**Kick-off: robot vacuum and mop with station**

Households with hard floors, rugs and pets want floors vacuumed and wet-mopped daily with hardly any work of their own. We will build a round floor robot that does both, and a station that charges it, empties its dust, refills its water, and washes and dries its mop. Plan for 50,000 sets a year.

**Robot**
- Body at most 390 mm across and 110 mm high, to pass under furniture.
- Suction 17 kPa; 2.5 hours on one charge at the quiet setting; at least 0.25 m/s.
- Crosses door sills up to 30 mm.
- Sweeps right into a square corner, and leaves at most 5 mm unmopped along a wall.
- Carries its wet mop at least 8 mm clear of the floor when it crosses a rug.
- Nobody should have to cut hair off the brush by hand.
- Stops at stairs.

**Station**
- With the robot parked and the lid shut: at most 400 mm wide, 550 mm deep without the cord, and 480 mm high.
- At least 3.5 L of clean water, and eight full robot bins between disposals.
- Runs from an earthed 230 V socket, with 1,550 W for heating wash water.
- A full water container is carried by hand: 50 N on its grip.

**Both**
- At most 12.5 kg dry, together.
- Indoor use with dust, hair, detergent and spills. Household appliance safety to IEC 60335-1 and -2-2.

**Making it**
We are an ordinary appliance maker: plastics, sheet-metal, machining and electronics assembly in house or nearby, with the usual suppliers of castings, forgings, springs, rubber, textiles, motors, pumps, sensors and batteries.

## Design

**What the corners and walls demand**

A round body can turn on the spot in a corner, so I start with one 351 mm across, 352 over the bumper's raised border. Being round, it can't reach the corner. With the bumper against both walls, the corner is 94 mm from a side brush shaft that fits inside the body, and a tuft of handy length is 73 mm. I could lengthen the tufts, but I prefer to put the brush on an arm that swings out by 50°. The shaft is then 65 mm from the corner, and 73 mm tufts reach it with 8 to spare.

The mop has the same problem. A dragged flat cloth is simple but hardly scrubs, so I take two discs of 136 mm, turning against each other so that their pulls cancel. Fixed at 69 mm from the centreline, their edge is 137 mm out and leaves 39 mm along the wall. Fixed further out, a pad would reach 217 mm from the robot's centre and sweep 434 mm whenever it turns. So the right mop swings by 45°, to 175.5 mm from the centreline, and folds in again. The price is a strip of about 40 mm between the pads while it is out. The next lane must cover that.

**Layout of the robot**

The caster is in front, then battery, roller, dust bin and fan, with the mops at the rear so that nothing rolls over the wet floor. Air goes straight back from roller to bin, filter and fan. A lidar on top makes the robot 97.5 mm high; cameras alone would save 15 mm, but the brief leaves the room and lidar also works in the dark.

Full tank and wet pads lie behind the axle. A 210 g steel bar over the caster is to keep the nose down; the load left there has to be worked out.

**Drives**

*Wheels.* They are 70 mm in diameter, on sprung arms that drop by 30 mm. Three spur stages give 54/12 × (44/12)² = 60.5, so a 4,800 rpm motor drives at 79 rpm, or 0.29 m/s. At 4.4 kg the station's 3° ramp takes 2.3 N, and rolling drag at 5% of the weight 2.2 N; that is 0.08 N m a wheel. I rate each wheel at 0.45 N m for rugs and edges: 3.7 W at the wheel, from a 6 W motor.

*Roller.* I allow 0.09 N m at 1,000 rpm, which is 9.4 W, from an 18 W motor through 12.2:1. The housing hinges, so the roller follows the floor, and a crank lifts it by about 6 mm. Hair is cut by two toothed steel strips in the core. A face cam on a one-way clutch strokes one strip by 3 mm a turn, only when the roller runs backward at the station, so the cutter doesn't wear while sweeping.

*Mops.* Each spring starts at 3.7 N, and presses the lowered pad with 4.6 N. With wet cloth at a friction of 1 and a mean radius of 47.5 mm, that takes 0.22 N m, or 4.3 W at 185 rpm. The worm's lead angle is 5.7°, so it passes about half, and the motor must give some 8.5 of its 9 W, before the losses in spur gears and seal. So it must be stronger, or the spring softer. I accept the loss because a worm lets the motor lie flat in a low case.

For lifting I could tilt each mop with another gearmotor. Instead the output gear is a nut. When the motor reverses, the shaft seal holds the spindle back and it climbs by 12 mm. That puts the pad 9 mm above the floor. The side brush lifts in the same way by 5 mm, held by a felt ring.

*Swings.* 0.3 N m at 64° a second is 0.34 W, from 1 W gearmotors. An O-ring clutch slips if someone kicks the arm.

**A tower over a garage**

Tanks beside the robot would keep the station low. But the bay's frame is 340 mm wide, which leaves 60 mm inside the limit, and the emptying motor is 105 mm across. So everything is stacked: bay, then bag and motor, then tanks under a lid. The robot backs in, so its lidar stays outside and its pads end up over the wash tray. The bay is 120 mm high, which clears the robot's 102 mm on its ramp.

The tanks stand on ribs, have self-closing valves in their floors, and lift straight out. The clean one holds about 4.1 L below its lid. The dirty one is a little smaller, since some water stays on the floor; waste enters it by a standpipe that ends near its top, so none runs back.

For dust I choose a 2.5 L bag over a second bin, because the owner then never meets the dust. At 17 kPa the chamber's 231 × 103 mm mouth pulls its door in with 404 N. That closes the seal, but both door and chamber need ribs.

The heater takes 6.7 A and the emptying motor 2.6 A; two relays never run them together. At the pump's full 1 L/min the water warms by only 22 K, so hotter washing means pumping slower.

**Materials and tools**

At this volume most shaped pieces are injection moulded. ABS serves for shells, its V0 grade for the station's structure round the mains, clear PC for the bin and the station's tanks, PP for the wash tray. The gear cases of wheels and mops are acetal, because they serve as plain bearings at some of their journals; most gears are acetal or PA6. Most deep walls lean by 0.6° and meeting tool faces by 3°. The robot's ducts are open troughs welded under the upper shell, so each draws straight. Most seals are cut from foam or rubber sheet, the blades stamped from spring steel, and the worms turned in brass.

I buy motors, fans, pumps, valves, lidar, camera, sensors, battery and the mains supply.

**Leads, hoses, assembly**

The main board lies partly over the battery, with most plugs along its edges. Along each edge, neighbouring plugs differ in their number of pins. Leads to the moving modules have slack. In the station the heater's lead hangs in a drip loop, and spills in the tank well drain to the tray.

Wheel modules, roller housing, side arm and mop gearboxes are built and run first, then laid into the chassis from above. Fan, pump, board, bumper and upper shell follow. Battery, bottom cover, roller, guard and pads go in from below. The owner removes bin, pads and roller without tools. The station is built upward: base with pumps and bay, shelf with bag chamber and boards, tank well, then the housing from behind.

**Check against the brief**

- Robot size: met as drawn, 352 mm and 97.5 mm; whether the climbing aid, the larger battery and any stronger mop motors fit inside has still to be checked.
- Station size: met, 352 mm wide and 424.5 mm high; about 497 mm deep from the parked robot's nose to the cord grip.
- Dry mass: 4.2 + 7.0 = 11.2 kg as drawn. That leaves 1.3 kg for the climbing aid, the larger battery and any stronger mop motors; to be weighed with them.
- Suction: the fan is rated at 17 kPa; at the roller it is to be tested.
- Run time: missed with the pads down, otherwise to be tested. 14.4 V × 5.2 Ah = 75 Wh allows a mean of 30 W for 2.5 hours. The fan alone takes 65 W at full power, so this can hold only for the quiet setting. But mops and roller need 2 × 8.5 + 9.4 = 26 W from their motors, which even at 70% efficiency draw 38 W before the fan turns. The battery must grow, by a size to be worked out from the measured draw; that costs mass and room.
- Speed: met by rating, 0.29 m/s.
- Sills of 30 mm: missed. The caster's roller has a radius of 10 mm and the belly is 11 mm up. A ramp on the roller guard helps over low sills and rug edges, but there is no climbing aid. The robot must get a powered one that lifts nose, belly and raised pads over the sill; its stroke and the wheels' grip have to be worked out, and it costs mass and room.
- Corners: the tufts reach them with 8 mm to spare; how well they sweep there, bent by both walls, is to be tested.
- Wall strip: the pad stops 0.6 mm inside the bumper's width; the gap that steering adds is to be tested.
- Mop clearance: not shown yet. It is 9 mm with the pads level, but 0.33 mm of play over 9 mm of socket could let an edge droop by about 2.5, which would leave 6.5. So four low ribs under the chassis floor stand 0.4 mm over the rim of each raised disc. Where the disc reaches out from under the body there is no floor for a rib, and two of them are 110° apart. The droop is then at most 0.4 / cos 55° × 68/66 = 0.7, which leaves 8.3. The 0.3 to spare must also cover pad thickness, tyre squash and moulding scatter; if it can't, the lift must grow. The right mop folds in before it lifts, as a tilted rim could run against the side of a rib.
- Hair: to be tested.
- Stairs: to be tested. The front sensors look down 29 mm ahead of the caster's contact, which is 0.1 s at full speed. None looks down behind the wheels, so the robot may back only over floor just crossed, or into the station.
- Clean water: met, about 4.1 L.
- Dust: met. The bin holds about 0.24 L, so the bag takes ten.
- Mains and heating: met, 230 V and 1,550 W.
- Grip: to be tested. 50 N in the middle of the 95 mm opening gives about 12 MPa there, which ABS carries, but the handle's thin ends and its welds are unproven. So are the dirty lid's two latches, which carry that tank; what gives must be thickened.
- Safety standards: to be tested.
- Detergent and spills: to be tested. Detergent can crack stressed PC and ABS, so loaded tanks, welds and snaps must soak in it, and change material if they craze.
- Charging, washing and drying: to be tested. At 1 A the drawn battery takes over 5 hours, and the larger one longer.

The weak spots are my own trade-offs, and stay open. The lifts of mops and side brush depend on friction from a seal or felt, which wears; if they slip in a life test, they need a brake. The mop motors have no power to spare at the pads' 0.22 N m. The parked robot has only about 2 mm a side at the bay's mouth, which centres it but may scuff it; if docking trials leave marks, the mouth must widen. Ribs behind the bumper and upper shell still have sharp roots, which I would round before cutting steel.

**Open points**

The model that follows doesn't have these yet, and the robot can't be released without them:
- climbing aid
- larger battery
- stronger mop motors or softer mop springs

design.py (build123d, millimetres) builds the pieces and their assembly, and ends with product, the parts list, where each made piece names the folder of its shop programs. Its other words: bodies: what moves as one, the first standing still; joins: how the copies of a body hold; joints: a tree, each at 0 in the pose drawn; stops: copies that meet at the end of a range; couples: gears, screws, belts and cables; followers: pushed along until they touch; springs: their two ends; cables: drawn only; order: each copy with the way it comes from, and how far; show: about six seconds of the product at work; bends: pressed aside as the other moves; limbs: a latch, tab or flap that bends as part of its piece; yearly: how many are made in a year; spec: the ratings, loads, sizes and flows of such a product; drives: what moves each axis. Part 1 of 5:

FILE: design.py
"""The origin lies on the floor under the robot's centre. The robot faces -y, and its left is +x.
Of a pair of copies, the first is the robot's left one."""
from functools import cache
from math import acos, asin, atan2, copysign, cos, degrees, dist, pi, radians, sin, sqrt, tan

from build123d import *


# Mouldings and their screws
DRAFT, MORE_DRAFT, SHUT_OFF = 0.6, 1.2, 3  # the last is the lean of edges from which cavity and core shut on each other
WALL = 2.2
GATE_ROOM = 0.7  # over a gate's vestige
FAN_GATE = 14  # the width of a large piece's edge gate
GATE_GAP = FAN_GATE + 4
SCREW = {"pilot": 2.35, "boss": 6, "hole": 3.2, "depth": 9}        # thread-forming, 2.9
SMALL_SCREW = {"pilot": 1.8, "boss": 4.6, "hole": 2.4, "depth": 7}  # thread-forming, 2.2
PIN_TIGHT, PIN_FREE, SHAFT_TIGHT = 1.97, 2.15, 1.95  # holes for the 2 mm gear pins and motor shafts
MAGNET, MOP_MAGNET, PANEL_MAGNET = (6, 2), (6, 4), (10, 3)
BARB = (3.5, 1.4)  # outside and bore, for the robot's 4 x 2.5 hose
SIDES = {"left": 1, "right": -1}

# Robot body
BODY_R = 175.3
BELLY, BELLY_FLAT_R, BELLY_R, BELLY_EDGE = 11, 125, 168, 18.6
BELLY_END = -46  # the bottom cover's rear edge
UNDER, FLOOR, FLOOR_R = 19.5, 21.7, 172.5  # the chassis floor's two faces, and its radius
HEM, TOP = 22, 82                          # bumper and skirt
DECK, DECK_TOP, DECK_R = 75, 77.2, 169
SKIRT_LIP = (0.5, 1.4)                     # at each end of the skirt: its reach at the hem, and its thickness
LID_UNDER, LID_D, LID_Y = 80, 341, 1.5
LID_MAGNETS = [(110, -95), (-110, -60), (60, 125), (-60, 125)]
REAR_POSTS = [(150, 62), (-150, 62), (-42, 160)]
BELLY_SCREWS = [(-38, -135), (72, -125), (98, -95), (-68, -76), (62, -56), (-62, -56)]

# Bumper
BUMPER_TRAVEL, BUMPER_FLOAT, BUMPER_END = 3, 1.5, -4  # rearward, and to either side at its ends
LEDGE, LEDGE_TOP, LEDGE_R = 72.6, 74.8, 160
GUIDES = [(56, -150), (-56, -150), (160, -14), (-160, -14)]
NOTCH = [(-149.5, 15), (-149.5, 21), (-145.8, 23.6), (-143, 39.6), (-83.5, 39.6), (-79.4, 23.6), (-75, 21), (-75, 15)]
BEAD, BEAD_SLOPE, BEAD_ENDS, BEAD_TOP = 0.8, 18, (212, 244.5), 43  # the raised border of hem and notch
WINDOW_W, WINDOW_H, WINDOW_R, WINDOW_Z, WINDOW_Y = 75, 43, 8, 53, -167
FRAME_HALF, FRAME_BACK, FRAME_Z = 42.5, -164, (27.5, 77.7)
PANE_W, PANE_H, PANE_Z = 46, 22, 46
LAMP_W, LAMP_H, LAMP_Z = 10, 5, 62
SIDE_TAB_H, SIDE_TAB_Z, TOP_TAB_W = 7.5, 49.5, 10  # where the bezel's face runs out to its edge
WALL_EYE_ANGLE, WALL_EYE_Z, WALL_EYE_R = 194.5, 51, 170.6
BUMPER_SPRING = {"wire": 0.5, "outer": 5, "active_coils": 12, "free_length": 24, "fitted_length": 18.5, "ends": "closed"}
BUMPER_SPRING_X, BUMPER_SWITCH_X, BUMPER_RIB_X, BUMPER_RIB_T = 167.6, 158.5, 156.8, 1.4
SWITCH, PLUNGER_OUT = (12.8, 5.8, 6.5), 3.5

# Gears
PINION, PROFILE_SHIFT = 12, 0.3
DRIVE_MODULE, DRIVE_CLUSTER, WHEEL_GEAR, ROLLER_GEAR = 0.7, 44, 54, 40
SIDE_MODULE, SIDE_CLUSTER, BRUSH_GEAR = 0.6, 36, 40
SWING_MODULE, SWING_PINION, SWING_GEAR = 0.6, 14, 66
MOP_MODULE, WORM_WHEEL, MOP_PINION, MOP_GEAR = 0.8, 20, 14, 40
DRIVE_STEP = DRIVE_MODULE * (PINION + DRIVE_CLUSTER) / 2
SIDE_STEP = SIDE_MODULE * (PINION + SIDE_CLUSTER) / 2
SWING_STEP = SWING_MODULE * (SWING_PINION + SWING_GEAR) / 2

# Motors
CAN_D, CAN_SCREWS = 24.4, [(0, 8.5), (0, -8.5)]
LONG_CAN, LONG_SHAFT, FLAT_CAN, FLAT_SHAFT = 30.8, 14.6, 18, 5.5
MOP_CAN, MOP_CAN_FLATS, MOP_SHAFT = 30.5, 18.4, 15
N20, N20_SHAFT, N20_SCREWS = (10, 12, 24), 9, [(0, 4.5), (0, -4.5)]

# Wheel modules
WHEEL_D, WHEEL_W, WHEEL_X, RIM_D = 70, 20, 109.5, 62
LUGS, LUG_H, TREAD_GROOVE = 20, 1.8, 1.6
ARM = 2 * DRIVE_STEP + DRIVE_MODULE * (PINION + WHEEL_GEAR) / 2
PIVOT_Z, DROP = 41, 30
ARM_TILT = degrees(asin((PIVOT_Z - WHEEL_D / 2) / ARM))
PIVOT_Y = -ARM * cos(radians(ARM_TILT))
CASE_X, CASE_FLOOR, CASE_RIM, CASE_TOP = 130.3, 2, 15, 17
ARM_SHAPE = [(0, 0, 17), (ARM, 0, 22.3)]
ARM_SCREWS = [(48.5, 18), (48.5, -18), (-13.5, 0)]
ARM_PINS = [(DRIVE_STEP, 0), (2 * DRIVE_STEP, 0)]
BARREL_JOURNAL, TRUNNION, HORN = 27.6, 8, (-4, 24)
BUSH, BUSH_FLATS = (8.1, 12, 6.5), 11.2
WHEEL_PIN_FOOT = -3.1
HOOD, HOOD_ROOF, HOOD_TOP, HOOD_WALL = (106.3, 153.1, -82.3, 40), 70.6, 72.3, 1.8
HOOD_FEET = [(155.5, 28), (135, 42.4), (103.9, -79.7)]
HOOD_CORNER_R = 3.3
ARM_BUFFER, DROP_SWITCH = (135.8, 0), (135.8, PIVOT_Y, 61.7)
LOBE_R, LOBE_REACH = 6, 12.7
HOOK, HOOK_BAR = (146.3, 10), 3
WHEEL_SPRING = {"wire": 1, "outer": 8, "active_coils": 30, "free_length": 44, "fitted_length": 69.5, "ends": "hooks"}  # 8.4 N at the wheel

# Caster
CASTER_Y, CASTER_CUP_D, CASTER_D, CASTER_W, TRAIL = -130, 37, 20, 22, 5
CASTER_ROOF, STEM_D, STEM_L = 30, 4, 20
CASTER_RELIEF = (8.5, 14)                # the cup is open behind this y and below this z
# Without the balance bar over the caster, a full tank and wet pads would rock the robot back onto its mops.
BALANCE, BALANCE_Z, BALANCE_SCREWS = (-28, 28, -149, -109), (44.2, 56.2), [(14, CASTER_Y), (-14, CASTER_Y)]
STEM = [(0, -STEM_L), (STEM_D / 2 - 0.4, -STEM_L), (STEM_D / 2, 0.6 - STEM_L), (STEM_D / 2, 0), (3.5, 0), (3.5, 1.2), (3.1, 1.6), (0, 1.6)]

# Roller
ROLLER_Y, ROLLER_D, CORE_D, CORE = -3, 40, 24, (-76, 84)
ROLLER_Z, VANE_TWIST, SLEEVE_BORE = ROLLER_D / 2, 60, CORE_D + 0.06
TUNNEL_R, TUNNEL, TUNNEL_RIM, TUNNEL_FLANGE = 21.3, (-84, 85.4), 5, 13
ROLLER_CASE_X, ROLLER_CASE_LEAN = 86, 40
ROLLER_TRAIN = DRIVE_STEP + DRIVE_MODULE * (PINION + ROLLER_GEAR) / 2
ROLLER_CASE = [(0, 0, 14.5), (DRIVE_STEP, 0, 18.7), (ROLLER_TRAIN, 0, 17.3), (DRIVE_STEP, 0, 18.7)]
ROLLER_CASE_SCREWS = [(-11.3, 0), (31.8, 16.5), (31.8, -16.5)]
ROLLER_HINGE, HINGE_X = (-53.5, 27), (92, -90)
ROLLER_LIFT, TOE_GAP = (-2.1, 7.5), 3                           # it sinks far enough to stay on the floor when the lowered pads raise the body
CHIMNEY, CHIMNEY_TOP = (-31, 31, -1, 20), 57
GUARD_HOOKS, GUARD_HOOK_W, GUARD_UNDER, GUARD_RIBS = (-45, 45), 10, 3, [-3.5 + 28.5 * k for k in range(-2, 3)]
GUARD_FRONT, GUARD_RAMP = ROLLER_Y - TUNNEL_R - 5.4, (BELLY_END + 1.5, BELLY + 1.5)  # its ramp runs from that edge up to this y and z
GUARD_ENDS = (TUNNEL[0] - 2.4, ROLLER_CASE_X + CASE_FLOOR)
CAP_END, BRUSH_RELEASE = -92, 7  # with the guard off, the brush slides that far off its hexagon and drops out
CRANK_AT, CRANK_R, CRANK_STOP, CRANK_SWING = (80.5, 42, 30.7), 11, 34, (-20, 57)
CRANK_START = CRANK_STOP + CRANK_SWING[0]
STRAP_PITCH, STRAP_T, HINGE_STRAP_Y = 19, 1, -57
BLADE_T, BLADE_ROOT, BLADE_PITCH, BLADE_TEETH = 0.6, 6.5, 3, 43
CUT_STROKE, BLADE_NOSE_R, BLADE_PAD = BLADE_PITCH, 1.5, (100, 2.8, 1.5)
BLADE_TIP, BLADE_LAND, BLADE_BEVEL = CORE_D / 2 - 0.2, 0.2, 15
CUTTER_WINDOW = (7.5, CORE[0] + 7, CORE[1] - 20)                                  # half its width, and its ends
CAM_X, CAM_R, CAM_BACK, ONE_WAY = -81, 8, -85.9, (3, 6.5, 6)                      # the one-way clutch is an HF0306
BLADE_SPRING = {"wire": 0.3, "outer": 2.6, "active_coils": 15, "free_length": 18.5, "fitted_length": 14, "ends": "closed"}

# Side brush
SIDE_PIVOT, SIDE_HEADING, SIDE_SWING = (-82, -122), 151, 50
SIDE_ARM = 2 * SIDE_STEP + SIDE_MODULE * (PINION + BRUSH_GEAR) / 2
SIDE_R, SIDE_UNDER, SIDE_FLOOR, SIDE_RIM, SIDE_TOP, SIDE_BAND = 14.5, 23, 24.5, 36.5, 38, (30.4, 33.4)
SIDE_COLLAR_TILT, TUFTS, TUFT_R, BRUSH_HEADING = 8, (0, 80), 73, -4
BRUSH_LEAD, BRUSH_LIFT, BRUSH_THREAD, BRUSH_LUG_Z = 4, 5, 7, 26.6
BRUSH_HEAD = (28.7, 34.3)
SIDE_MOTOR_WAY, SIDE_PIN_FEET = 10, (23.2, 21.8)
PIVOT_D, COLLAR_D, BRACKET_RISE, BRACKET_T, BRACKET_REACH = 10, 27.4, 4.8, 2, 27
CLUTCH_RING, CLUTCH_SEAT, STOP_PEG_D = (29, 1.5), (29.2, 31.6, 2.8), 5            # the O-ring; its hub, bore and depth
CLUTCH_LEAD_IN, CLUTCH_SHOULDER, CLUTCH_FLANGE_D = (1.3, 18), (31.2, 1), 34       # the bore's cone: length and angle; the step under the ring; what the gear lies on
SWING_GEAR_T = BRACKET_RISE - GATE_ROOM
ARM_MAGNET, ARM_MAGNET_R, ARM_MAGNET_SUNK = (4, 2), 25, 0.6
HALL, HALL_WAYS = (5, 4, 2.5), (121, 168.5)                                       # an arm's two end sensors on its bracket

# Mops
MOP_X, MOP_Y, PAD_D, PAD_T, MOP_LIFT, PAD_SQUEEZE = 69, 100, 136, 5, 10, 1
MOP_FLOAT, MOP_PRESS = 4, 2  # the disc's travel against its spring, and how far the lowered pad reaches below the wheels
MOP_SPRING = {"wire": 0.5, "outer": 5, "active_coils": 13, "free_length": 25.5, "fitted_length": 17.5, "ends": "closed"}  # 3.7 N of preload
DISC_Z, MOP_PEG_R = MOP_LIFT - PAD_SQUEEZE + PAD_T, 18
DISC_RIB, DISC_RIB_R, DISC_RIB_WAYS, DISC_RIB_GAP = (4, 1.4), 64.75, (0, 110, 190, 275), 0.4  # under the chassis floor, over each raised disc's rim
MOP_ARM, MOP_SWING, MOP_HEADING, MOP_MOTOR_WAY = 50.5, 45, {"left": -20, "right": 243}, -48
MOP_UNDER, MOP_FLOOR, MOP_RIM, MOP_TOP, MOP_WALL = 22, 24, 42.4, 44.4, 1.8
WORM_D, WORM_L, WORM_Z, MOP_MOTOR_U = 8, 10, 33.2, 28
WORM_LEAD, WORM_GAP, WORM_BORE, WORM_WHEEL_W = pi * MOP_MODULE, 0.06, 2, 4
WORM_HELIX = degrees(atan2(WORM_LEAD, pi * WORM_D))
WORM_STEP = (WORM_D + MOP_MODULE * WORM_WHEEL) / 2
WORM_WHEEL_AT = (sqrt((MOP_MODULE * (MOP_PINION + MOP_GEAR) / 2) ** 2 - WORM_STEP ** 2), -WORM_STEP)
MOP_SHAPE = [(0, 0, 19.3), (*WORM_WHEEL_AT, 11.4), (60, -11.3, 3), (60, 11.3, 3)]
MOP_SCREWS = [(15, 15.5), (31, -17.5), (-17.3, -11.8)]
MOP_LEAD, MOP_THREAD, MOP_LUG_Z, MOP_HEX = 6, 11, 40.2, 9
SPINDLE_D, SPINDLE, SPINDLE_NUT = 13, (DISC_Z + 2 + MOP_FLOAT, 63), (38, 46)
HEX_TOP, KEEPER_Z, KEEPER_D, KEEPER_HEAD, SPRING_BORE = 29, 40, 4, 1.5, 5.9
SOCKET_TOP = HEX_TOP + MOP_FLOAT + 0.2
KEEPER = [(0, HEX_TOP - KEEPER_Z), (KEEPER_D / 2 - 0.2, HEX_TOP - KEEPER_Z), (KEEPER_D / 2, HEX_TOP - KEEPER_Z + 0.3), (KEEPER_D / 2, 0), (2.6, 0), (2.6, KEEPER_HEAD), (0, KEEPER_HEAD)]
DOG_PIN_Z, DOG_ANGLE, DOG_TOP = 60, 35, 49.2

# Lidar, sensors, board, battery
LIDAR_Y, CAP_D, CAP_TOP, CAP_SLOT, CAP_POST, HEAD_D = -46, 68.6, 97.5, (82, 90.5), 4.4, 57
CAP_SCREW_R, CAP_POSTS, CAP_REAR, CAP_LEAN = 32, (-90, 45, 135), 20.5, 0.7
LIDAR_EARS, LIDAR_EAR_Z = [(30, -70), (-30, -70), (30, -22), (-30, -22)], 66
CAMERA_EARS, CAMERA_Z = [(21, -156.5), (-21, -156.5)], 34
CLIFF, FRONT_CLIFFS, SIDE_CLIFFS = (18, 7), [(37, -154), (-37, -154)], [(159.5, -36), (-159.5, -36)]
CARPET_SENSOR, SPEAKER, SPEAKER_D = (42, -128), (107, -107), 23
BATTERY, BATTERY_Z = (-52.5, 82.5, -105, -67), (13.6, 51.6)
BATTERY_LEAD = (54, -73)
BOARD = [(-48, -144), (66, -144), (96, -124), (96, -84), (-48, -84)]
BOARD_Z, BOARD_T = 60, 1.6
BOARD_SCREWS = [(-42, -100), (78, -100), (-33, -121), (58, -128)]  # the first two stand on the battery well
PLUG_H = 7  # the plugs on the main board: x, y, angle and pins
PLUGS = {"right mop": (-29, -88.5, 0, 4), "right wheel": (-13, -88.5, 0, 8), "lidar": (2, -88.5, 0, 4), "left mop": (12, -88.5, 0, 3), "roller": (25, -88.5, 0, 6),
         "left wheel": (43, -88.5, 0, 8), "battery": (70, -83.8, 180, 3), "side brush": (-43.5, -111, 90, 4), "right sensors": (-43.5, -132, 90, 8), "camera": (0, -139.5, 0, 5),
         "left sensors": (38, -139.5, 0, 12), "pump": (-41, -88.5, 0, 2), "charge": (-24, -139.5, 0, 2), "fan": (96.2, -112, 90, 4),
         "arm ends": (0, -111, 0, 6), "rear sensors": (28, -132.5, 0, 7)}
RADIO, ANTENNA, ANTENNA_AT = (5, -126.2), (30, 6, 0.4), (87, -122)
DOCK_EYE, DOCK_EYE_BACK, DOCK_EYE_FLOOR = (-12, 12, 64, 73), 170.6, 173.1  # the rear infrared window
KEYS, KEY_D, KEY_PEGS = [(14, -112), (-14, -112)], 12, [(27, -112), (-27, -112)]

# Air and water in the robot
BIN, BIN_R, BIN_WALL = (-51.8, 51.8, 30.7, 89.3), 9.5, 1.6
BIN_GAP, BIN_FOAM, FLANGE_T, LINTEL = 1, 1.5, 2, 3         # the foam is squeezed by a third
INLET, FILTER, OUTLET = (-27, 27, 55, 70), (-38, 38, 38, 70), (57, 73, 26.5, 42.5)
BIN_CATCH, DUST_SUMP, PLENUM = (10, 65), 70, (106, FILTER[2])                    # the lid's hooks: width and height; the ducts' deep parts
FLANGES = {"inlet": (39, 50.5), "filter": (42, 34), "outlet": (14, 22)}         # half the width and the lower edge of each duct's flange
BIN_GATE, CHASSIS_GATE = (0, sum(BIN[2:]) / 2), (BIN[0] - 1, sum(BIN[2:]) / 2)  # under the bin, and on its well's rim
SUCTION_FRONT, COLLAR_T = -11.5, 0.8
FAN_Y, FAN_Z, FAN_EARS, DUCT_FLOOR = 128, (23, 50), [(-36, 106), (36, 106), (-30, 148)], 52
GRILLE_FIN, GRILLE_PITCH, GRILLE_Y = (1.2, 8), 8.5, 97  # keeps fingers from the fan while the bin is out
DUST_X, DUST_Y, DUST_Z, DUST_DUCT_W, FAN_DUCT_HALF = 115, sum(OUTLET[:2]) / 2, 64.4, 25, 34
TANK, TANK_R, TANK_TOP, TANK_SCREWS = (37, 100, 122), 168, 71, [(47, 132), (85, 131)]
TANK_WALL, TANK_CORNER_R = 1.5, 3.5
TANK_BARB, REFILL = (158, 25.5), (55, 45)
OVERFLOW, OVERFLOW_TOP, TANK_PEG = (66, 140), 69.5, (93, 127)
WATER_SENSOR, TANK_FULL = (16, 8, 4), (85, 66)
PUMP_AT, PUMP_EARS = (-62, 140), [(-54, 129), (-54, 151)]
PUMP_PORTS = {"right": (-78, 140), "left": (-72, 140), "inlet": (-66, 140)}
DRIPS = [(31, 145), (-90, 132)]
CONTACT_X, CONTACT_Z, CONTACT_SEAT = 35, 67, 169.8
CONTACT_RECESS, CONTACT_RECESS_Z = (15, 12), 66  # round each stud, so that the station's leaf clears the skirt wherever the robot stands in the bay
STUD = [(0, -5), (1.6, -5), (2, -4.4), (2, 0), (4, 0), (4, 1), (3.6, 1.4), (0, 1.4)]

# Station
TIP, STATION_DEPTH, TOWER_DEPTH = 35, 457, 260  # the tower's depth
BACK = TIP + STATION_DEPTH
FRONT = BACK - TOWER_DEPTH
CORNER_R, HALF_FRONT, HALF_BACK = 20, 175.2, 172.4
JAMB = FRONT + CORNER_R
SKIN, PLATE = 3, 2.5
RIM, LID_Z, HEIGHT = 410.5, 413, 424.5
SEAM, SEAM_DEPTH, PANEL_BOTTOM = (253, 256), 1.6, 128
FINGER_NOTCH = [(-91, 127), (-81, 134.2), (81, 134.2), (91, 127)]
INSERT_W, INSERT_H, INSERT_AT = 20, 76, (133.5, 189)
BAY_HALF, BAY_H, BAY_FRAME, BAY_R, BAY_BACK = 165, 120, (170.2, 123.8), 198, 374
RAMP_SLOPE, RAMP_LIP, RAMP_END, RAMP_HALF, LANES = 3, 1.2, 217, 170, (108, 143.6)
RIDGE, CHOCK, CHOCK_H, CHOCK_R = 0.6, (108.5, 131), 0.7, 1.2  # the lanes' ridges, and low bars that hold the docked wheels with 7 N and lift the refill hole 1.2 at most
RAMP_PEGS, RAMP_SOCKET, TONGUE = [(90, 207), (-90, 207)], 8.2, 199
RAMP_SLOT = 2  # the second peg's socket is this much longer, for the scatter of two mouldings
DOCK_Y = TIP + 155  # where the wheels stand when the robot is docked
BAY_Y = DOCK_Y - 3
BEACON, CARRIER = (-19.8, 19.8, 93, 105.5), (-42.5, 42.5, 58, 91)
BLANK_PAD, BLANK_PAD_WAY, PORT_BLEND, BAY_BEVEL = (55, 38.5), 122.4, (54, 42), 1
PORT_W, PORT_H, PORT_Z, PORT_END, BAG_INLET_Z = 26, 28, 82, 380, 212
PORT_GAP, PORT_FOAM, PORT_WAY = 3, 4.4, 49.4  # between the docked robot and the port
CARRIER_Y, CARRIER_EARS, CARRIER_SEAT = 364, [(49, 80), (-49, 80)], 385.5
LEAF_T, LEAF_R, LEAF_ROOT, LEAF_REACH, LEAF_RISE, LEAF_TIP, FINGER = 0.3, 1.2, (372, 64), 16.5, 19, 6, (1.2, 4.2)
SPOUTS, SUMP_HOSE, DRYER_WINDOW = [(REFILL[0], 64), (0, 28)], (16, 30), (-62, -26, 16, 30)
NOZZLE_D, NOZZLE_L = 7.6, 35
SPIGOT, DRAIN_SPIGOT, DRAIN_HOSE = (4.8, 3.2), (7.2, 5), 9  # outside and bore, for 6 x 4 and 9 x 6 hose
DRAIN, DRAIN_SPOUT, TRAY_SENSOR = (48, 464), (-15, 30), (56, 8.5)
LINER_LUGS = [(-8, 394), (40, 394)]
TRAY_R, TRAY_TOP, TRAY_INLET, SUMP = 72, 13, (0, 342), (SUMP_HOSE[0], 352)
LOW_PILLARS, HIGH_PILLARS = [(155, 345), (-155, 345), (153, 468), (-153, 468)], [(153, 275), (-153, 275), (152, 438), (-152, 438)]
SHELF, SHELF_TOP = 124, 126.5
SHELF_SPRUE = (0, 386)  # under it, behind the bay
CHAMBER, CHAMBER_Y = (-100, 136, 140, 248), (238, 364)
CHAMBER_LUGS, CHAMBER_LUG_Z = [(-109, 250), (145, 250), (-42, 372), (86, 372)], 152
CHAMBER_RIBS, CHAMBER_RIB_H, DOOR_RIB_H = range(-80, 117, 28), 10, 6
PANEL_MAGNETS = [(150, 144), (-150, 144), (150, 242), (-150, 242)]
BLOWER_AT, BLOWER_D, BLOWER_Y, BLOWER_L, BLOWER_SCREW_R, BUFFER_T = (22, 194), 105, 367.3, 95, 62, 4
WELL, WELL_FLOOR, WELL_SEAT = (-164, 164, 243, 481), 260, 271.5  # 0.66 L fit below its screws' seats
WELL_SPRUE = (7, 362)
WELL_SCREWS = [(100, 385), (-100, 385), (100, 295), (-100, 295)]  # x and z, in the rear wall
PANEL_LUGS = [(110, 239.3, 399), (-110, 239.3, 399), (144, 251, 257.5), (-144, 251, 257.5)]
HEEL_SCREWS = [(60, 4.6), (-20, 4.6)]
TANKS, TANK_Y, TANK_Z = {"clean": (-156, 6), "dirty": (8, 156)}, (249.5, 474.5), (274.5, 404)
TANK_PORTS, STANDPIPE = {"clean": (-20, 455), "dirty": (72, 455)}, (20, 1.5, 120)
FLOAT, FLOATS = (24, 44, 12), {"clean": (-80, 300.5, 306), "dirty": (125, 372, 362)}  # each cage's x and z, and its sensor's z
TANK_GUIDES, TANK_PLAY = (290, 304), 0.3  # where the well's guide ribs begin to open, and their top
TANK_CATCH, LID_FOAM, LID_GAP = (30, 1.2, 396), 2, 1.4  # the dirty tank's catches: width, reach and underside; its lid's gasket, free and squeezed
TANK_TOPS = {"clean": TANK_Z[1] + PLATE, "dirty": TANK_Z[1] + LID_GAP + PLATE}
HANDLE_Y, FILLER_Y, FILLER_D = 366, 290, 60
LID_HINGE, LID_SWING, LID_LINER_HALF = (BACK - 5.5, 418.5), 94, 154
HINGE_PIN, HINGE_START, LUG_W, LUG_R, CHEEK_W, HINGE_PLAY = (3, 45), 109, 8, 3, 2, 0.3
CORD_AT, UNIT_Z = (-124, 150), 10.5
CLAMP_Y, CLAMP_HOLES, CLAMP_GAP, CLAMP_T = 466, [(8, 0), (-8, 0)], 5.6, 3  # squeezes the 7 mm cord by a fifth
CONTROL_BOARD, POWER_BOARD, STATION_BOARD_Z = (-108, -52, 378, 478), (-163, -112, 292, 402), 135.5
CONTROL_PLUGS = {"supply": (-101.5, 410, 90, 4), "levels": (-103, 440, 90, 5), "thermistor": (-103, 454, 90, 2), "beacon": (-57, 395, 90, 5), "contacts": (-57, 407, 90, 2),
                 "air heater": (-57, 417, 90, 2), "dryer": (-57, 427, 90, 2), "clean pump": (-57, 436, 90, 2), "valve": (-57, 447, 90, 4), "waste pump": (-57, 458, 90, 2)}
UNITS = {"heater": (23, 460), "clean pump": (20, 416), "waste pump": (108, 460), "valve": (74, 404), "dryer": (-66, 446), "air heater": (-44, 397)}
UNIT_EARS = {"heater": [(-30, -21), (30, -21)], "clean pump": [(0, 18), (0, -18)], "waste pump": [(0, 18), (0, -18)], "valve": [(0, 16), (0, -16)],
             "dryer": [(-31, 31), (-31, -31)], "air heater": [(24, 0), (-24, 0)]}


# ---------------------------------------------------------------- outlines


def polar(r, angle, centre=(0, 0)):
    return centre[0] + r * cos(radians(angle)), centre[1] + r * sin(radians(angle))


def both(*points):
    """The points and their mirror images across the centreline."""
    return [(side * x, y) for x, y in points for side in (1, -1)]


def disc(d, *centres):
    with BuildSketch() as outline:
        with Locations(*(centres or [(0, 0)])):
            Circle(d / 2)
    return outline.sketch


def tile(w, h, *centres, r=0, turn=0):
    """Rectangles w by h about their centres, with corners of radius r."""
    with BuildSketch() as outline:
        with Locations(*(centres or [(0, 0)])):
            if 2 * r >= min(w, h):
                SlotOverall(max(w, h), min(w, h), rotation=turn + 90 * (h > w))
            elif r:
                RectangleRounded(w, h, r, rotation=turn)
            else:
                Rectangle(w, h, rotation=turn)
    return outline.sketch


def rect(x0, x1, y0, y1, r=0):
    return tile(abs(x1 - x0), abs(y1 - y0), ((x0 + x1) / 2, (y0 + y1) / 2), r=r)


def poly(*points, r=0):
    clockwise = sum((b[0] - a[0]) * (b[1] + a[1]) for a, b in zip(points, points[1:] + points[:1])) > 0
    with BuildSketch() as outline:
        Polygon(*(points[::-1] if clockwise else points), align=None)
        if r:
            fillet(outline.vertices(), r)
    return outline.sketch


def shifted(points, by):
    return [(x + by[0], y + by[1]) for x, y in points]


def corners(x0, x1, y0, y1, inset):
    return [(x, y) for x in (x0 + inset, x1 - inset) for y in (y0 + inset, y1 - inset)]


def hexagon(across_flats):
    return poly(*[polar(across_flats / sqrt(3), a) for a in range(0, 360, 60)])


def wedge(a0, a1, centre=(0, 0), reach=400):
    """All that lies between two directions from the centre."""
    return poly(centre, *[polar(reach, a0 + (a1 - a0) * k / 4, centre) for k in range(5)])


def hull(*circles, grow=0):
    """A band drawn tight round circles (x, y, r), which are listed anticlockwise."""
    circles = [(x, y, r + grow) for x, y, r in circles]
    after = circles[1:] + circles[:1]
    ways = [degrees(atan2(b[1] - a[1], b[0] - a[0]) - acos((a[2] - b[2]) / dist(a[:2], b[:2]))) for a, b in zip(circles, after)]
    with BuildSketch() as outline:
        with BuildLine():
            for k, (a, b) in enumerate(zip(circles, after)):
                sweep_angle = (ways[k] - ways[k - 1]) % 360
                ThreePointArc(*[polar(a[2], ways[k] - sweep_angle * f, a) for f in (1, 0.5, 0)])
                Line(polar(a[2], ways[k], a), polar(b[2], ways[k], b))
        make_face()
    return outline.sketch


def arc_slot(centre, r, start, swing, width):
    ends = disc(width, polar(r, start, centre), polar(r, start + swing, centre))
    return ((disc(2 * r + width, centre) - disc(2 * r - width, centre)) & wedge(start, start + swing, centre)) + ends


def grown(outline, by):
    with BuildSketch() as larger:
        add(outline)
        offset(amount=by, kind=Kind.INTERSECTION)
    return larger.sketch


def rounded(outline, r):
    with BuildSketch() as softer:
        add(outline)
        fillet(softer.vertices(), r)
    return softer.sketch


def teeth(module, count, shift=0.0, backlash=0.1):
    """A 20 degree involute gear with a tooth on +x; each tooth is thinned by backlash x module."""
    pitch = module * count / 2
    base, tip, root = pitch * cos(radians(20)), pitch + module * (1 + shift), pitch - module * (1.25 - shift)
    involute = lambda r: degrees(tan(acos(base / r)) - acos(base / r))
    half = lambda r: degrees(module * (pi / 2 + 2 * shift * tan(radians(20)) - backlash) / (2 * pitch)) + involute(pitch) - involute(max(r, base))
    flank = [root, (root + 2 * tip) / 3 if root < base else (root + tip) / 2, tip]
    edges = []
    for k in range(count):
        middle, step = 360 * k / count, 360 / count
        rise, fall = ([polar(r, middle + side * half(r)) for r in flank] for side in (-1, 1))
        edges += [Edge.make_three_point_arc(*rise), Edge.make_line(rise[2], fall[2]), Edge.make_three_point_arc(*fall[::-1]),
                  Edge.make_line(fall[0], polar(root, middle + step - half(root)))]
    return Sketch([Face(Wire(edges))])


# ---------------------------------------------------------------- features
ALONG_X = Plane.YZ                                            # outline in (y, z), extruded along x
ALONG_Y = Plane((0, 0, 0), x_dir=(1, 0, 0), z_dir=(0, -1, 0))  # outline in (x, z), extruded toward -y


def prism(outline, start, end, draft=DRAFT, along="z"):
    """The outline, true to size at start and narrowing by the draft toward end. Along x it lies in (y, z), along y in (x, z)."""
    plane, sign = {"x": (ALONG_X, 1), "y": (ALONG_Y, -1), "z": (Plane.XY, 1)}[along]
    foot, solids = plane.offset(sign * start), []
    way = plane.z_dir * sign * (end - start)
    for face in outline.faces():
        solid = Solid.extrude(foot * face, way)
        if draft:
            sides = [f for f in solid.faces() if abs(f.normal_at().dot(plane.z_dir)) < 0.5]
            solid = solid.draft(sides, Plane(foot.origin, z_dir=way), draft)
        solids.append(solid)
    return Part(solids)


def pad(outline, start, end, draft=DRAFT, along="z"):
    add(prism(outline, start, end, draft, along).solids())


def pocket(outline, start, end, draft=DRAFT, along="z"):
    add(prism(outline, start, end, draft, along).solids(), mode=Mode.SUBTRACT)


def plate(outline, start, end, along="z"):
    """A pad without draft: thin, or of a bought part."""
    pad(outline, start, end, 0, along)


def pierce(outline, start, end, along="z"):
    """A pocket without draft: through a wall, a pin hole or a seat."""
    pocket(outline, start, end, 0, along)


def tub(outline, start, end, r, along="z"):
    """A prism whose far end is rounded: the outside of a tub, or its hollow."""
    solid = prism(outline, start, end, along=along).solid()
    ends = solid.faces().sort_by({"y": Axis.Y, "z": Axis.Z}[along])
    return solid.fillet(r, ends[-1 if end > start else 0].edges())


def inside_corners(part):
    """The edges along which two faces meet in a sharp inside corner."""
    sides = {}
    for face in part.faces():
        for edge in face.edges():
            sides.setdefault(edge, []).append((face.normal_at(edge @ 0.5), edge % 0.5))
    return ShapeList(edge for edge, pair in sides.items() if pair[0][0].cross(pair[-1][0]).dot(pair[0][1]) < -0.5)


def at_level(edges, z):
    return edges.filter_by(lambda edge: all(abs((edge @ f).Z - z) < 0.01 for f in (0, 0.5, 1)))


def rooted(outline, root, tip, r):
    """A pad with a fillet round its foot."""
    with BuildPart() as feature:
        plate(grown(outline, r + 0.1), root - copysign(1, tip - root), root)
        pad(outline, root, tip)
        fillet(inside_corners(feature.part), r)
    add(feature.part.solids())


def spun(*profile, at=(0, 0), r=0):
    """A profile of (radius, z) points turned about a vertical axis."""
    return Pos(*at) * Solid.revolve((Plane.XZ * poly(*profile, r=r)).face(), 360, Axis.Z)


def slope(height, lean=DRAFT):
    """What a wall leans over that height."""
    return height * tan(radians(lean))


def pilots(points, mouth, way, screw=SCREW, along="z"):
    pocket(disc(screw["pilot"], *points), mouth, mouth + way * screw["depth"], along=along)


def boss(points, root, tip, screw=SCREW, along="z", depth=None):
    """Bosses from root to tip, with pilot holes for thread-forming screws."""
    pad(disc(screw["boss"], *points), tip, root, -DRAFT, along)
    pocket(disc(screw["pilot"], *points), tip, tip - copysign(depth or min(screw["depth"], abs(tip - root)), tip - root), along=along)


def post(points, under, root, tip, d=7):
    """Tall bosses, cored from under the floor that they stand on."""
    pad(disc(d, *points), tip, root, -DRAFT)
    pocket(disc(d - 2.6, *points), under, tip - SCREW["depth"] - 1.5)
    pilots(points, tip, -1)


def pillar(points, under, root, tip, d):
    """Hollow pillars with a screw boss under their tops."""
    pad(disc(d, *points), tip, root, -DRAFT)
    pocket(disc(d - 2 * WALL, *points), tip - WALL, under, -DRAFT)
    pad(disc(SCREW["boss"], *points), tip - WALL, tip - SCREW["depth"] - 1.5)
    pilots(points, tip, -1)


def socket(outline, floor, wall=1.5):
    """A low wall that locates a part which is glued in."""
    plate(grown(outline, wall) - grown(outline, 0.1), floor, floor + 3)


def clevis(centre, r, way, flare=0.7):
    """A round-ended notch that opens up (way 1) or down (-1), with draft on its flanks."""
    return hull((*centre, r), (centre[0], centre[1] + way * 40, r + flare))


def spigot(d, root, tip, at=(0, 0), lead=0.4):
    """A stub with draft, and a cone at its tip that leads a hose or valve on."""
    r, cone = d / 2, tip - copysign(3 * lead, tip - root)
    return spun((0, root), (r, root), (r - slope(abs(cone - root)), cone), (r - slope(abs(tip - root)) - lead + 0.05, tip), (0, tip), at=at)


def helical_groove(crest, depth, root_half, flank, lead, through, span):
    """One solid a turn of a right-handed groove that crosses +x at the height `through`, and covers the span."""
    flare = root_half + (depth + 0.1) * tan(radians(flank))
    first = through - lead * int((through - span[0]) / lead + 1.6)
    section = poly((crest - depth, first - root_half), (crest + 0.1, first - flare), (crest + 0.1, first + flare), (crest - depth, first + root_half))
    turn = Solid.sweep((Plane.XZ * section).face(), Wire([Edge.make_helix(lead, lead, crest, (0, 0, first))]), is_frenet=True)
    return [Pos(0, 0, k * lead) * turn for k in range(int((span[1] + flare - first) / lead) + 1) if first + (k + 1) * lead + flare > span[0]]


def thread_lug(crest, depth, root_half, z):
    """The conical tooth in a nut's bore that runs in such a groove."""
    tip, length = root_half - 0.03, depth + 0.2
    return Solid.make_cone(tip, tip + length * tan(radians(30)), length, Plane((crest - depth + 0.2, 0, z), z_dir=(1, 0, 0)))


# ---------------------------------------------------------------- places


def frame(origin, x_dir, z_dir):
    return Plane(origin, x_dir=x_dir, z_dir=z_dir).location


def spot(place, x=0, y=0, z=0):
    """Where a point of a module lies in the product."""
    return tuple(round(v, 3) for v in (place * Pos(x, y, z)).position)


def plan(place, points):
    return [spot(place, *p)[:2] for p in points]


def meshed(angle, count, other, way=0):
    """The angle at which a gear of `other` teeth, lying toward `way`, meshes with one of `count` teeth at `angle`."""
    return way + 180 + 180 / other - (angle - way) * count / other


def train(angle, *stages):
    """The angles of gears in a row along x, from the output back to the motor; a stage is (wheel, pinion)."""
    angles = [angle]
    for wheel, pinion in stages:
        angles.append(meshed(angles[-1], wheel, pinion, 180))
    return angles


FLIP = Rot(180, 0, 0)
TO_FRONT, TO_REAR = Rot(90, 0, 0), Rot(-90, 0, 0)  # turn a piece's +z that way
ARM_WAY = (0, cos(radians(ARM_TILT)), -sin(radians(ARM_TILT)))
ARMS = [frame((side * CASE_X, PIVOT_Y, PIVOT_Z), ARM_WAY, (side, 0, 0)) for side in SIDES.values()]
WHEEL_STAGES = [(WHEEL_GEAR, PINION), (DRIVE_CLUSTER, PINION), (DRIVE_CLUSTER, PINION)]
WHEEL_ANGLES = train(0, *WHEEL_STAGES)
HORN_EYE = spot(ARMS[0], *HORN, (CASE_RIM + CASE_TOP) / 2)
ROLLER_AXIS = Pos(0, ROLLER_Y, ROLLER_Z)
ROLLER_MOTOR_AT = polar(ROLLER_TRAIN, 90 + ROLLER_CASE_LEAN, (ROLLER_Y, ROLLER_Z))
ROLLER_BOX = frame((ROLLER_CASE_X, *ROLLER_MOTOR_AT), (0, *polar(1, ROLLER_CASE_LEAN - 90)), (1, 0, 0))
ROLLER_STAGES = [(ROLLER_GEAR, PINION), (DRIVE_CLUSTER, PINION)]
ROLLER_ANGLES = train(90 - ROLLER_CASE_LEAN, *ROLLER_STAGES)
ROLLER_MOTOR_SEAT = TUNNEL[1] + slope(ROLLER_MOTOR_AT[1] - CAN_D / 2 - TUNNEL_RIM) - ROLLER_CASE_X
LIFT_MOTOR = frame(CRANK_AT, (0, 0, 1), (1, 0, 0))
CRANK = LIFT_MOTOR * Rot(0, 0, 90 + CRANK_START)
STRAPS = [(x, HINGE_STRAP_Y, ROLLER_HINGE[1] + 2.7) for x in HINGE_X] + [(CRANK_AT[0] - 6, CRANK_AT[1], CRANK_AT[2] + N20[0] / 2)]
STRAP_HOLES = [(0, STRAP_PITCH / 2), (0, -STRAP_PITCH / 2)]
SIDE = Pos(*SIDE_PIVOT) * Rot(0, 0, SIDE_HEADING)
SIDE_STAGES = [(BRUSH_GEAR, PINION), (SIDE_CLUSTER, PINION), (SIDE_CLUSTER, PINION)]
SIDE_ANGLES = train(BRUSH_HEADING - SIDE_HEADING, *SIDE_STAGES)
BRUSH = SIDE * Pos(SIDE_ARM, 0) * Rot(0, 0, SIDE_ANGLES[0])
MOPS = [Pos(side * MOP_X, MOP_Y) * Rot(0, 0, MOP_HEADING[name]) for name, side in SIDES.items()]
MOP_PIVOT = plan(MOPS[1], [(MOP_ARM, 0)])[0]
WORM_WHEEL_WAY = degrees(atan2(WORM_WHEEL_AT[1], WORM_WHEEL_AT[0]))
MOP_SHAFTS = [mop * Rot(0, 0, meshed(90, MOP_PINION, MOP_GEAR, 180 + WORM_WHEEL_WAY)) for mop in MOPS]
MOP_SPINDLES = [shaft * Rot(0, 0, -side * DOG_ANGLE) for shaft, side in zip(MOP_SHAFTS, SIDES.values())]
MOP_PEG = (MOP_ARM - MOP_PEG_R, 0)
MOP_MOTORS = [mop * frame((MOP_MOTOR_U, 0, WORM_Z), (0, -1, 0), (-1, 0, 0)) for mop in MOPS]
BRACKETS = [Pos(*SIDE_PIVOT, SIDE_TOP + BRACKET_RISE) * Rot(0, 0, SIDE_MOTOR_WAY), Pos(*MOP_PIVOT, MOP_TOP + BRACKET_RISE) * Rot(0, 0, MOP_MOTOR_WAY)]
BRACKET_SCREWS = [polar(BRACKET_REACH, 60), polar(BRACKET_REACH, -60)]
SWING_MOTORS = [bracket * Pos(SWING_STEP, 0, BRACKET_T) * FLIP for bracket in BRACKETS]
SWING_SHAFTS = [motor * Rot(0, 0, 180 / SWING_PINION) for motor in SWING_MOTORS]
SIDE_MAGNET = polar(ARM_MAGNET_R, HALL_WAYS[0] + SIDE_MOTOR_WAY - SIDE_HEADING)
MOP_ARM_MAGNET = polar(ARM_MAGNET_R, HALL_WAYS[0] + MOP_MOTOR_WAY - MOP_HEADING["right"], (MOP_ARM, 0))
WALL_EYE = frame((*polar(WALL_EYE_R, WALL_EYE_ANGLE), WALL_EYE_Z), (*polar(1, WALL_EYE_ANGLE + 90), 0), (*polar(1, WALL_EYE_ANGLE), 0))
BUMPER_SWITCHES = [frame((x, BUMPER_END + 1.1 + PLUNGER_OUT, FLOOR + SWITCH[0] / 2), (0, 0, 1), (0, -1, 0)) for x in (BUMPER_SWITCH_X, -BUMPER_SWITCH_X)]
DROP_SWITCHES = [frame((side * DROP_SWITCH[0], *DROP_SWITCH[1:]), (0, 1, 0), (0, 0, -1)) for side in SIDES.values()]
BIN_FACES = {name: Pos(*at, DECK) * Rot(0, 0, turn) * Rot(90 + DRAFT, 0, 0)  # each from the middle of its upper edge, facing out
             for name, at, turn in (("inlet", (0, BIN[2]), 0), ("outlet", (BIN[1], DUST_Y), 90), ("filter", (0, BIN[3]), 180))}
CAP_SCREWS = [polar(CAP_SCREW_R, a, (0, LIDAR_Y)) for a in CAP_POSTS]
BLOWER_SCREWS = [polar(BLOWER_SCREW_R, a, BLOWER_AT) for a in (35, 145, 215, 325)]
UNIT_SCREWS = [p for name, at in UNITS.items() for p in shifted(UNIT_EARS[name], at)]
STATION_BOARD_SCREWS = corners(*CONTROL_BOARD, 5) + corners(*POWER_BOARD, 5)
HINGE_PITCH = LUG_W + CHEEK_W + 2 * HINGE_PLAY
LID_CHEEKS = [HINGE_START + k * HINGE_PITCH for k in range(5)]
LID_LUGS = [x + HINGE_PITCH / 2 for x in LID_CHEEKS[:-1]]
DOCK_TILT = RAMP_SLOPE + degrees(RIDGE / -(CASTER_Y + TRAIL))
DOCKED = Pos(0, DOCK_Y, RAMP_LIP + (DOCK_Y - TIP) * tan(radians(RAMP_SLOPE)) + RIDGE) * Rot(DOCK_TILT, 0, 0)  # the robot's place in the station
PORT_FACE = DOCKED * frame((*polar(BODY_R, PORT_WAY), DUST_Z), (*polar(1, PORT_WAY + 90), 0), (*polar(1, PORT_WAY), 0))
TRAY_EYE = Pos(TRAY_SENSOR[0], DOCK_Y + MOP_Y + TRAY_R + 0.3, TRAY_SENSOR[1]) * TO_REAR
TANK_MIDDLES = [sum(xs) / 2 for xs in TANKS.values()]

# ---------------------------------------------------------------- robot body


def belly(inset=0):
    """The robot's underside as a solid: flat in the middle, rising in an arc to the rim."""
    rise = BELLY_EDGE - BELLY
    r = ((BELLY_R - BELLY_FLAT_R) ** 2 + rise ** 2) / (2 * rise)
    centre, end = (BELLY_FLAT_R, BELLY + r), degrees(asin((BELLY_R - BELLY_FLAT_R) / r))
    with BuildSketch(Plane.XZ) as section:
        with BuildLine():
            arc = ThreePointArc(*[polar(r - inset, a - 90, centre) for a in (0, end / 2, end)])
            Polyline(arc @ 1, ((arc @ 1).X, 24), (0, 24), (0, BELLY + inset), arc @ 0)
        make_face()
    return Solid.revolve(section.sketch.face(), 360, Axis.Z)


def brush_path(r):
    """What a circle about the side brush's shaft covers while the arm swings out."""
    return hull(*[(*polar(SIDE_ARM, SIDE_HEADING + SIDE_SWING * f, SIDE_PIVOT), r) for f in (0, 0.5, 1)])


def cliff_outlines(grow=0):
    size = [v + 2 * grow for v in CLIFF]
    return tile(*size, *FRONT_CLIFFS, r=3 + grow) + tile(*size, *SIDE_CLIFFS, r=3 + grow, turn=90)


def speaker_grille():
    return disc(3, SPEAKER, *[polar(6.5, a, SPEAKER) for a in range(0, 360, 60)])


def arm_stop():
    """Where the floor's edge meets the wheel arm's flank at the end of its drop."""
    flank = radians(ARM_TILT + DROP) + asin((ARM_SHAPE[1][2] - ARM_SHAPE[0][2]) / ARM)
    return PIVOT_Y + ((PIVOT_Z - FLOOR) * cos(flank) - ARM_SHAPE[0][2]) / sin(flank)


def make_chassis():
    battery = rect(*BATTERY, r=0.9)
    caster, battery_roof = (0, CASTER_Y), BATTERY_Z[1] + 0.3
    left_mop = plan(MOPS[0], MOP_SCREWS)
    with BuildPart() as chassis:
        add(spun((0, UNDER), (FLOOR_R - 2.2, UNDER), (FLOOR_R, FLOOR - 0.7), (FLOOR_R, FLOOR), (0, FLOOR)))
        add((belly() & prism(tile(20, 25, *both((162.7, SIDE_CLIFFS[0][1]))), UNDER, BELLY)).solids())  # pods of the side cliff sensors
        # battery well and caster well, open below
        rooted(grown(battery, 2.8), FLOOR, battery_roof + WALL, WALL / 2)
        fillet(chassis.faces().sort_by(Axis.Z)[-1].edges(), 3)
        rooted(disc(CASTER_CUP_D + 6, caster), FLOOR, CASTER_ROOF + WALL, WALL / 2)
        add([tub(grown(battery, 0.7), UNDER, battery_roof, 1), tub(disc(CASTER_CUP_D + 1.6, caster), UNDER, CASTER_ROOF, WALL / 2)], mode=Mode.SUBTRACT)
        rooted(disc(9, caster), CASTER_ROOF + WALL, CASTER_ROOF + 12, WALL / 2)
        pocket(disc(STEM_D + 0.35, caster), CASTER_ROOF + 12, CASTER_ROOF)
        pierce(tile(14, 8, BATTERY_LEAD, r=2), battery_roof, battery_roof + WALL)
        boss(BALANCE_SCREWS, CASTER_ROOF + WALL, BALANCE_Z[0])
        # bin well, notched for the flanges of the three ducts
        rooted(grown(bin_well(), 2.1), FLOOR, DECK, WALL / 2)
        add(tub(bin_well(), DECK, FLOOR, WALL / 2), mode=Mode.SUBTRACT)
        add([between_flange_edges(name, 0.3).solid() for name in FLANGES], mode=Mode.SUBTRACT)
        pocket(disc(8, BIN_GATE), FLOOR, FLOOR - GATE_ROOM)
        # front wall, bumper guides and posts
        rooted((disc(337) - disc(332)) & wedge(-65, -35), FLOOR, LEDGE - 0.2, WALL / 2)
        post(GUIDES, UNDER, FLOOR, LEDGE - 0.2, 9)
        pad(tile(2.4, 1.4, *[(x + dx, y) for x, y in GUIDES[2:] for dx in (-4.9, 4.9)]), LEDGE - 0.2, FLOOR, -DRAFT)  # carry the ledge when it floats aside
        plate(disc(6, *GUIDES) - disc(SCREW["pilot"], *GUIDES), LEDGE - 0.2, DECK)
        post(REAR_POSTS, UNDER, FLOOR, DECK)
        post(BOARD_SCREWS[2:], UNDER, FLOOR, BOARD_Z)
        boss(BOARD_SCREWS[:2], battery_roof + WALL, BOARD_Z)
        for bracket in BRACKETS:
            post(plan(bracket, BRACKET_SCREWS), UNDER, FLOOR, bracket.position.Z, 6.4)
        boss(CAMERA_EARS, FLOOR, CAMERA_Z, depth=CAMERA_Z - FLOOR)
        boss(FAN_EARS + PUMP_EARS, FLOOR, FLOOR + 8)
        pad(disc(SCREW["boss"], *BELLY_SCREWS), FLOOR, FLOOR + 8.5)
        pilots(BELLY_SCREWS, UNDER, 1)
        # saddles of the wheel arms, troughs of the bumper springs
        for side in SIDES.values():
            for x, d, top in ((HOOD[0] + 0.95, BARREL_JOURNAL, PIVOT_Z - 6), (HOOD[1] - 0.95, TRUNNION, PIVOT_Z - 2)):
                saddle = prism(tile(1.8, d - 0.1, (side * x, PIVOT_Y)), FLOOR, top)
                add(saddle - prism(disc(d + 0.2, (PIVOT_Y, PIVOT_Z)), side * (x - 2), side * (x + 2), 0, "x"))
            seat = BUMPER_END + BUMPER_SPRING["fitted_length"]
            pad(tile(8.4, seat + 1.6, (side * BUMPER_SPRING_X, seat / 2 + 0.8)) - tile(5.4, 2 * seat, (side * BUMPER_SPRING_X, 0)), FLOOR, FLOOR + 5)
        # saddles of the roller's hinge and of its lift motor
        for x, y, z in STRAPS:
            boss(shifted(STRAP_HOLES, (x, y)), FLOOR, z, depth=z - FLOOR)
        for x, y, z in STRAPS[:2]:
            add(prism(tile(3, STRAP_PITCH - 4, (x, y)), FLOOR, z) - prism(clevis(ROLLER_HINGE, 2.6, 1), x - 2, x + 2, 0, "x"))
        pad(tile(2, N20[1], *[(CRANK_AT[0] - along, CRANK_AT[1]) for along in (3, 10, 20)]), FLOOR, CRANK_AT[2] - N20[0] / 2)
        pad(rect(BIN[1] + 1, CRANK_AT[0] - N20[2], CRANK_AT[1] - 0.8, CRANK_AT[1] + 0.8), FLOOR, CRANK_AT[2] + 3)
        pad(tile(1.6, 7, (CRANK_AT[0] + N20_SHAFT + 1.1, CRANK_AT[1] + 1)), FLOOR, CRANK_AT[2] + 3)  # keeps the crank on its shaft
        # pivots, pads and sockets
        plate(disc(PIVOT_D + 6, SIDE_PIVOT), FLOOR, SIDE_UNDER - 0.1)
        plate(disc(PIVOT_D + 6, MOP_PIVOT), FLOOR, MOP_UNDER - 0.1)
        plate(disc(SMALL_SCREW["boss"], *left_mop), FLOOR, MOP_UNDER)
        pocket(disc(PIVOT_D + 0.25, SIDE_PIVOT, MOP_PIVOT, plan(MOPS[0], [(MOP_ARM, 0)])[0]), SIDE_UNDER, UNDER)
        socket(tile(SWITCH[1], SWITCH[2], *[spot(switch, z=-SWITCH[2] / 2)[:2] for switch in BUMPER_SWITCHES]), FLOOR, 1.4)
        socket(tile(*CLIFF, *FRONT_CLIFFS, r=3), FLOOR)
        socket(tile(*CLIFF, *SIDE_CLIFFS, r=3, turn=90), FLOOR)
        socket(disc(SPEAKER_D, SPEAKER) + disc(10, CARPET_SENSOR), FLOOR)
        pad(disc(BARB[0], *DRIPS), FLOOR, FLOOR + 7)
        pegs = corners(*HOOD, HOOD_WALL + 1.65)
        pad(tile(3, 3, *both(pegs[0], pegs[-1]), r=1.3), FLOOR, FLOOR + 4, 6)  # locate the hoods by two corners
        # ribs that keep the raised mop discs level
        for side in SIDES.values():
            for way in DISC_RIB_WAYS:
                x, y = polar(DISC_RIB_R, way, (MOP_X, MOP_Y))
                pad(tile(*DISC_RIB, (side * x, y), turn=side * way), UNDER, DISC_Z + 2.7 + DISC_RIB_GAP)
        # openings in the floor
        pocket(cliff_outlines(-1), BELLY, FLOOR)
        pocket(disc(BARB[1], *DRIPS), FLOOR + 7, UNDER)
        pierce(disc(8, CARPET_SENSOR) + speaker_grille(), UNDER, FLOOR)
        slot = [(WHEEL_X - 0.9, -46), (CASE_X - 0.8, -46), (CASE_X - 0.8, arm_stop()), (150, arm_stop()), (150, 25), (CASE_X + 0.7, 25), (CASE_X + 0.7, 36), (WHEEL_X - 0.9, 36)]
        pierce(poly(*slot) + poly(*[(-x, y) for x, y in slot]), UNDER, FLOOR)
        pierce(rect(-88.5, 105.2, -31.5, 26, r=2) + rect(CAP_END - BRUSH_RELEASE - 1, 0, ROLLER_Y - 14, ROLLER_Y + 14, r=2) + brush_path(20), UNDER, FLOOR)
        pierce(disc(7.6, OVERFLOW) + disc(3.2, TANK_PEG), UNDER, FLOOR)
        swing = [polar(MOP_ARM, MOP_HEADING["right"] - 180 + MOP_SWING * f, MOP_PIVOT) for f in (0, 0.25, 0.5, 0.75, 1)]
        pierce(hull(*[(*p, SPINDLE_D / 2 + 1) for p in swing]) + disc(SPINDLE_D + 2, (MOP_X, MOP_Y)), UNDER, FLOOR)
        # the ends of these slots stop the side arm and the right mop; the left mop's peg is held in a hole
        slots = arc_slot(SIDE_PIVOT, SIDE_STEP, SIDE_HEADING, SIDE_SWING, STOP_PEG_D + 0.25) + arc_slot(MOP_PIVOT, MOP_PEG_R, MOP_HEADING["right"] - 180, MOP_SWING, STOP_PEG_D + 0.25)
        pierce(slots + disc(STOP_PEG_D + 0.25, *plan(MOPS[0], [MOP_PEG])), UNDER, FLOOR)
        pierce(disc(SCREW["hole"], *both(*HOOD_FEET), *TANK_SCREWS) + disc(SMALL_SCREW["hole"], *left_mop), UNDER, MOP_UNDER)
    return chassis.part


def make_balance_bar():
    with BuildPart() as bar:
        plate(rect(*BALANCE) - disc(SCREW["hole"], *BALANCE_SCREWS), *BALANCE_Z)
    return bar.part


def make_bottom_cover():
    outline = poly((-107, BELLY_END), (107, BELLY_END), (107, -67), (180, -67), (180, -180), (-180, -180), (-180, -67), (-107, -67))
    holes = lambda grow: brush_path(54 + grow) + disc(CASTER_CUP_D + 2 + 2 * grow, (0, CASTER_Y)) + disc(9 + 2 * grow, CARPET_SENSOR) + tile(
        *[v + 2 * grow for v in CLIFF], *FRONT_CLIFFS, r=3 + grow)
    keep = lambda grow: ((grown(outline, -grow) if grow else outline) & disc(350 - 18 * grow / 2)) - holes(grow)
    largest = lambda sketch: sketch.faces().sort_by(SortBy.AREA)[-1]
    with BuildPart() as cover:
        add(belly() & prism(largest(keep(0)), UNDER, BELLY - 1))
        add(belly(2) & prism(largest(keep(2)), UNDER + 1, BELLY), mode=Mode.SUBTRACT)
        add((belly(1) & prism(disc(10, *BELLY_SCREWS), UNDER, BELLY, -DRAFT)).solids())
        pocket(disc(6.6, *BELLY_SCREWS), BELLY, UNDER - 2)
        pierce(disc(SCREW["hole"], *BELLY_SCREWS), UNDER - 2, UNDER)
        pocket(speaker_grille(), BELLY, UNDER)
        plate(tile(2, 26, *[(x, -84) for x in (-35, 15, 65)]), BELLY + 1.5, BATTERY_Z[0])  # the battery lies on these
    return cover.part


def skirt_r(z, inside=False):
    """The radius of bumper and skirt at a height."""
    return BODY_R - slope(z - HEM) - WALL * inside


def within_skirt(top=DECK):
    return spun((0, 0), (skirt_r(0, True), 0), (skirt_r(top, True), top), (0, top))


def within_lips():
    """A cone that leans more than the skirt does: the edge of the lips at the skirt's two ends."""
    foot = skirt_r(HEM, True) - SKIRT_LIP[0]
    return spun((0, HEM), (foot, HEM), (foot - slope(DECK - HEM, SHUT_OFF), DECK), (0, DECK))


def make_upper_shell():
    behind = lambda y: prism(rect(-200, 200, y, 200), HEM, TOP)
    with BuildPart() as shell:
        add(spun((skirt_r(HEM, True), HEM), (BODY_R, HEM), (skirt_r(TOP), TOP), (LID_D / 2 + LID_Y + 0.6, TOP), (LID_D / 2 + LID_Y + 0.5, DECK_TOP),
                 (DECK_R - 5, DECK_TOP), (DECK_R - 5, DECK), (skirt_r(DECK, True), DECK)) & behind(0))
        add((((within_skirt() & behind(0)) - behind(SKIRT_LIP[1])) - within_lips()).solids())
        plate(disc(2 * DECK_R) - rect(-FRAME_HALF - 1, FRAME_HALF + 1, -180, FRAME_BACK + BUMPER_TRAVEL + 0.3), DECK, DECK_TOP)
        # ribs that keep the bumper springs in their troughs; pads behind the contacts
        pad(tile(8.2, 2.2, *both((BUMPER_SPRING_X + 1.6, 7))), DECK, FLOOR + 5.4)
        backing = prism(tile(CONTACT_RECESS[0] + 4, 8, *both((CONTACT_X, CONTACT_SEAT + 1.5))), DECK, CONTACT_RECESS_Z - CONTACT_RECESS[1] / 2 - 2)
        add((backing & Solid.make_cylinder(BODY_R - 1.5, TOP)).solids())
        boss(LIDAR_EARS, DECK, LIDAR_EAR_Z)
        # tongues for the three ducts, and a lintel over each mouth for the bin's gaskets
        plate((suction_outline(1.9) - suction_outline(3.1)) & rect(-50, 50, -50, BIN[2] - 5), DECK, DECK - 1.5)
        plate((fan_duct_outline(-0.1) - fan_duct_outline(-1.3)) & rect(-40, 40, BIN[3] + 4, 200), DECK, DECK - 1.5)
        plate((dust_path(DUST_DUCT_W / 2 - 1.8) - dust_path(DUST_DUCT_W / 2 - 3)) & rect(BIN[1] + 4, 200, 0, 110), DECK, DECK - 1.5)
        for name, half in (("inlet", INLET[1]), ("filter", FAN_DUCT_HALF), ("outlet", DUST_DUCT_W / 2 - 1.7)):
            plate(beside_bin(name, half - 0.1, BIN_GAP, BIN_GAP + FLANGE_T), DECK, DECK - LINTEL)
        plate(disc(2.9, *KEY_PEGS), DECK, DECK - 3)
        plate(disc(MAGNET[0] + 3.4, *LID_MAGNETS), DECK_TOP, LID_UNDER - MAGNET[1])
        pierce(disc(MAGNET[0] + 0.1, *LID_MAGNETS), LID_UNDER - MAGNET[1], LID_UNDER - 2 * MAGNET[1])
        pierce(disc(HEAD_D + 1, (0, LIDAR_Y)) + bin_well() + disc(KEY_D + 6, *KEYS) + disc(18, spot(SWING_MOTORS[1])[:2]), DECK, DECK_TOP)
        pocket(tile(4, 19, CHASSIS_GATE, r=1), DECK, DECK + GATE_ROOM)
        pierce(disc(SCREW["hole"], *GUIDES, *REAR_POSTS) + disc(SMALL_SCREW["hole"], *CAP_SCREWS), DECK, DECK_TOP)
        # rear: air outlet, refill hole, dust port, infrared window and contact seats
        add((prism(skirt_openings(), 180, 110, along="y") - within_skirt()).solids(), mode=Mode.SUBTRACT)
        pierce(contact_recesses(), CONTACT_SEAT, 180, "y")
        pierce(disc(3.95, *both((CONTACT_X, CONTACT_Z))), CONTACT_SEAT, CONTACT_SEAT - 3, "y")
    return shell.part
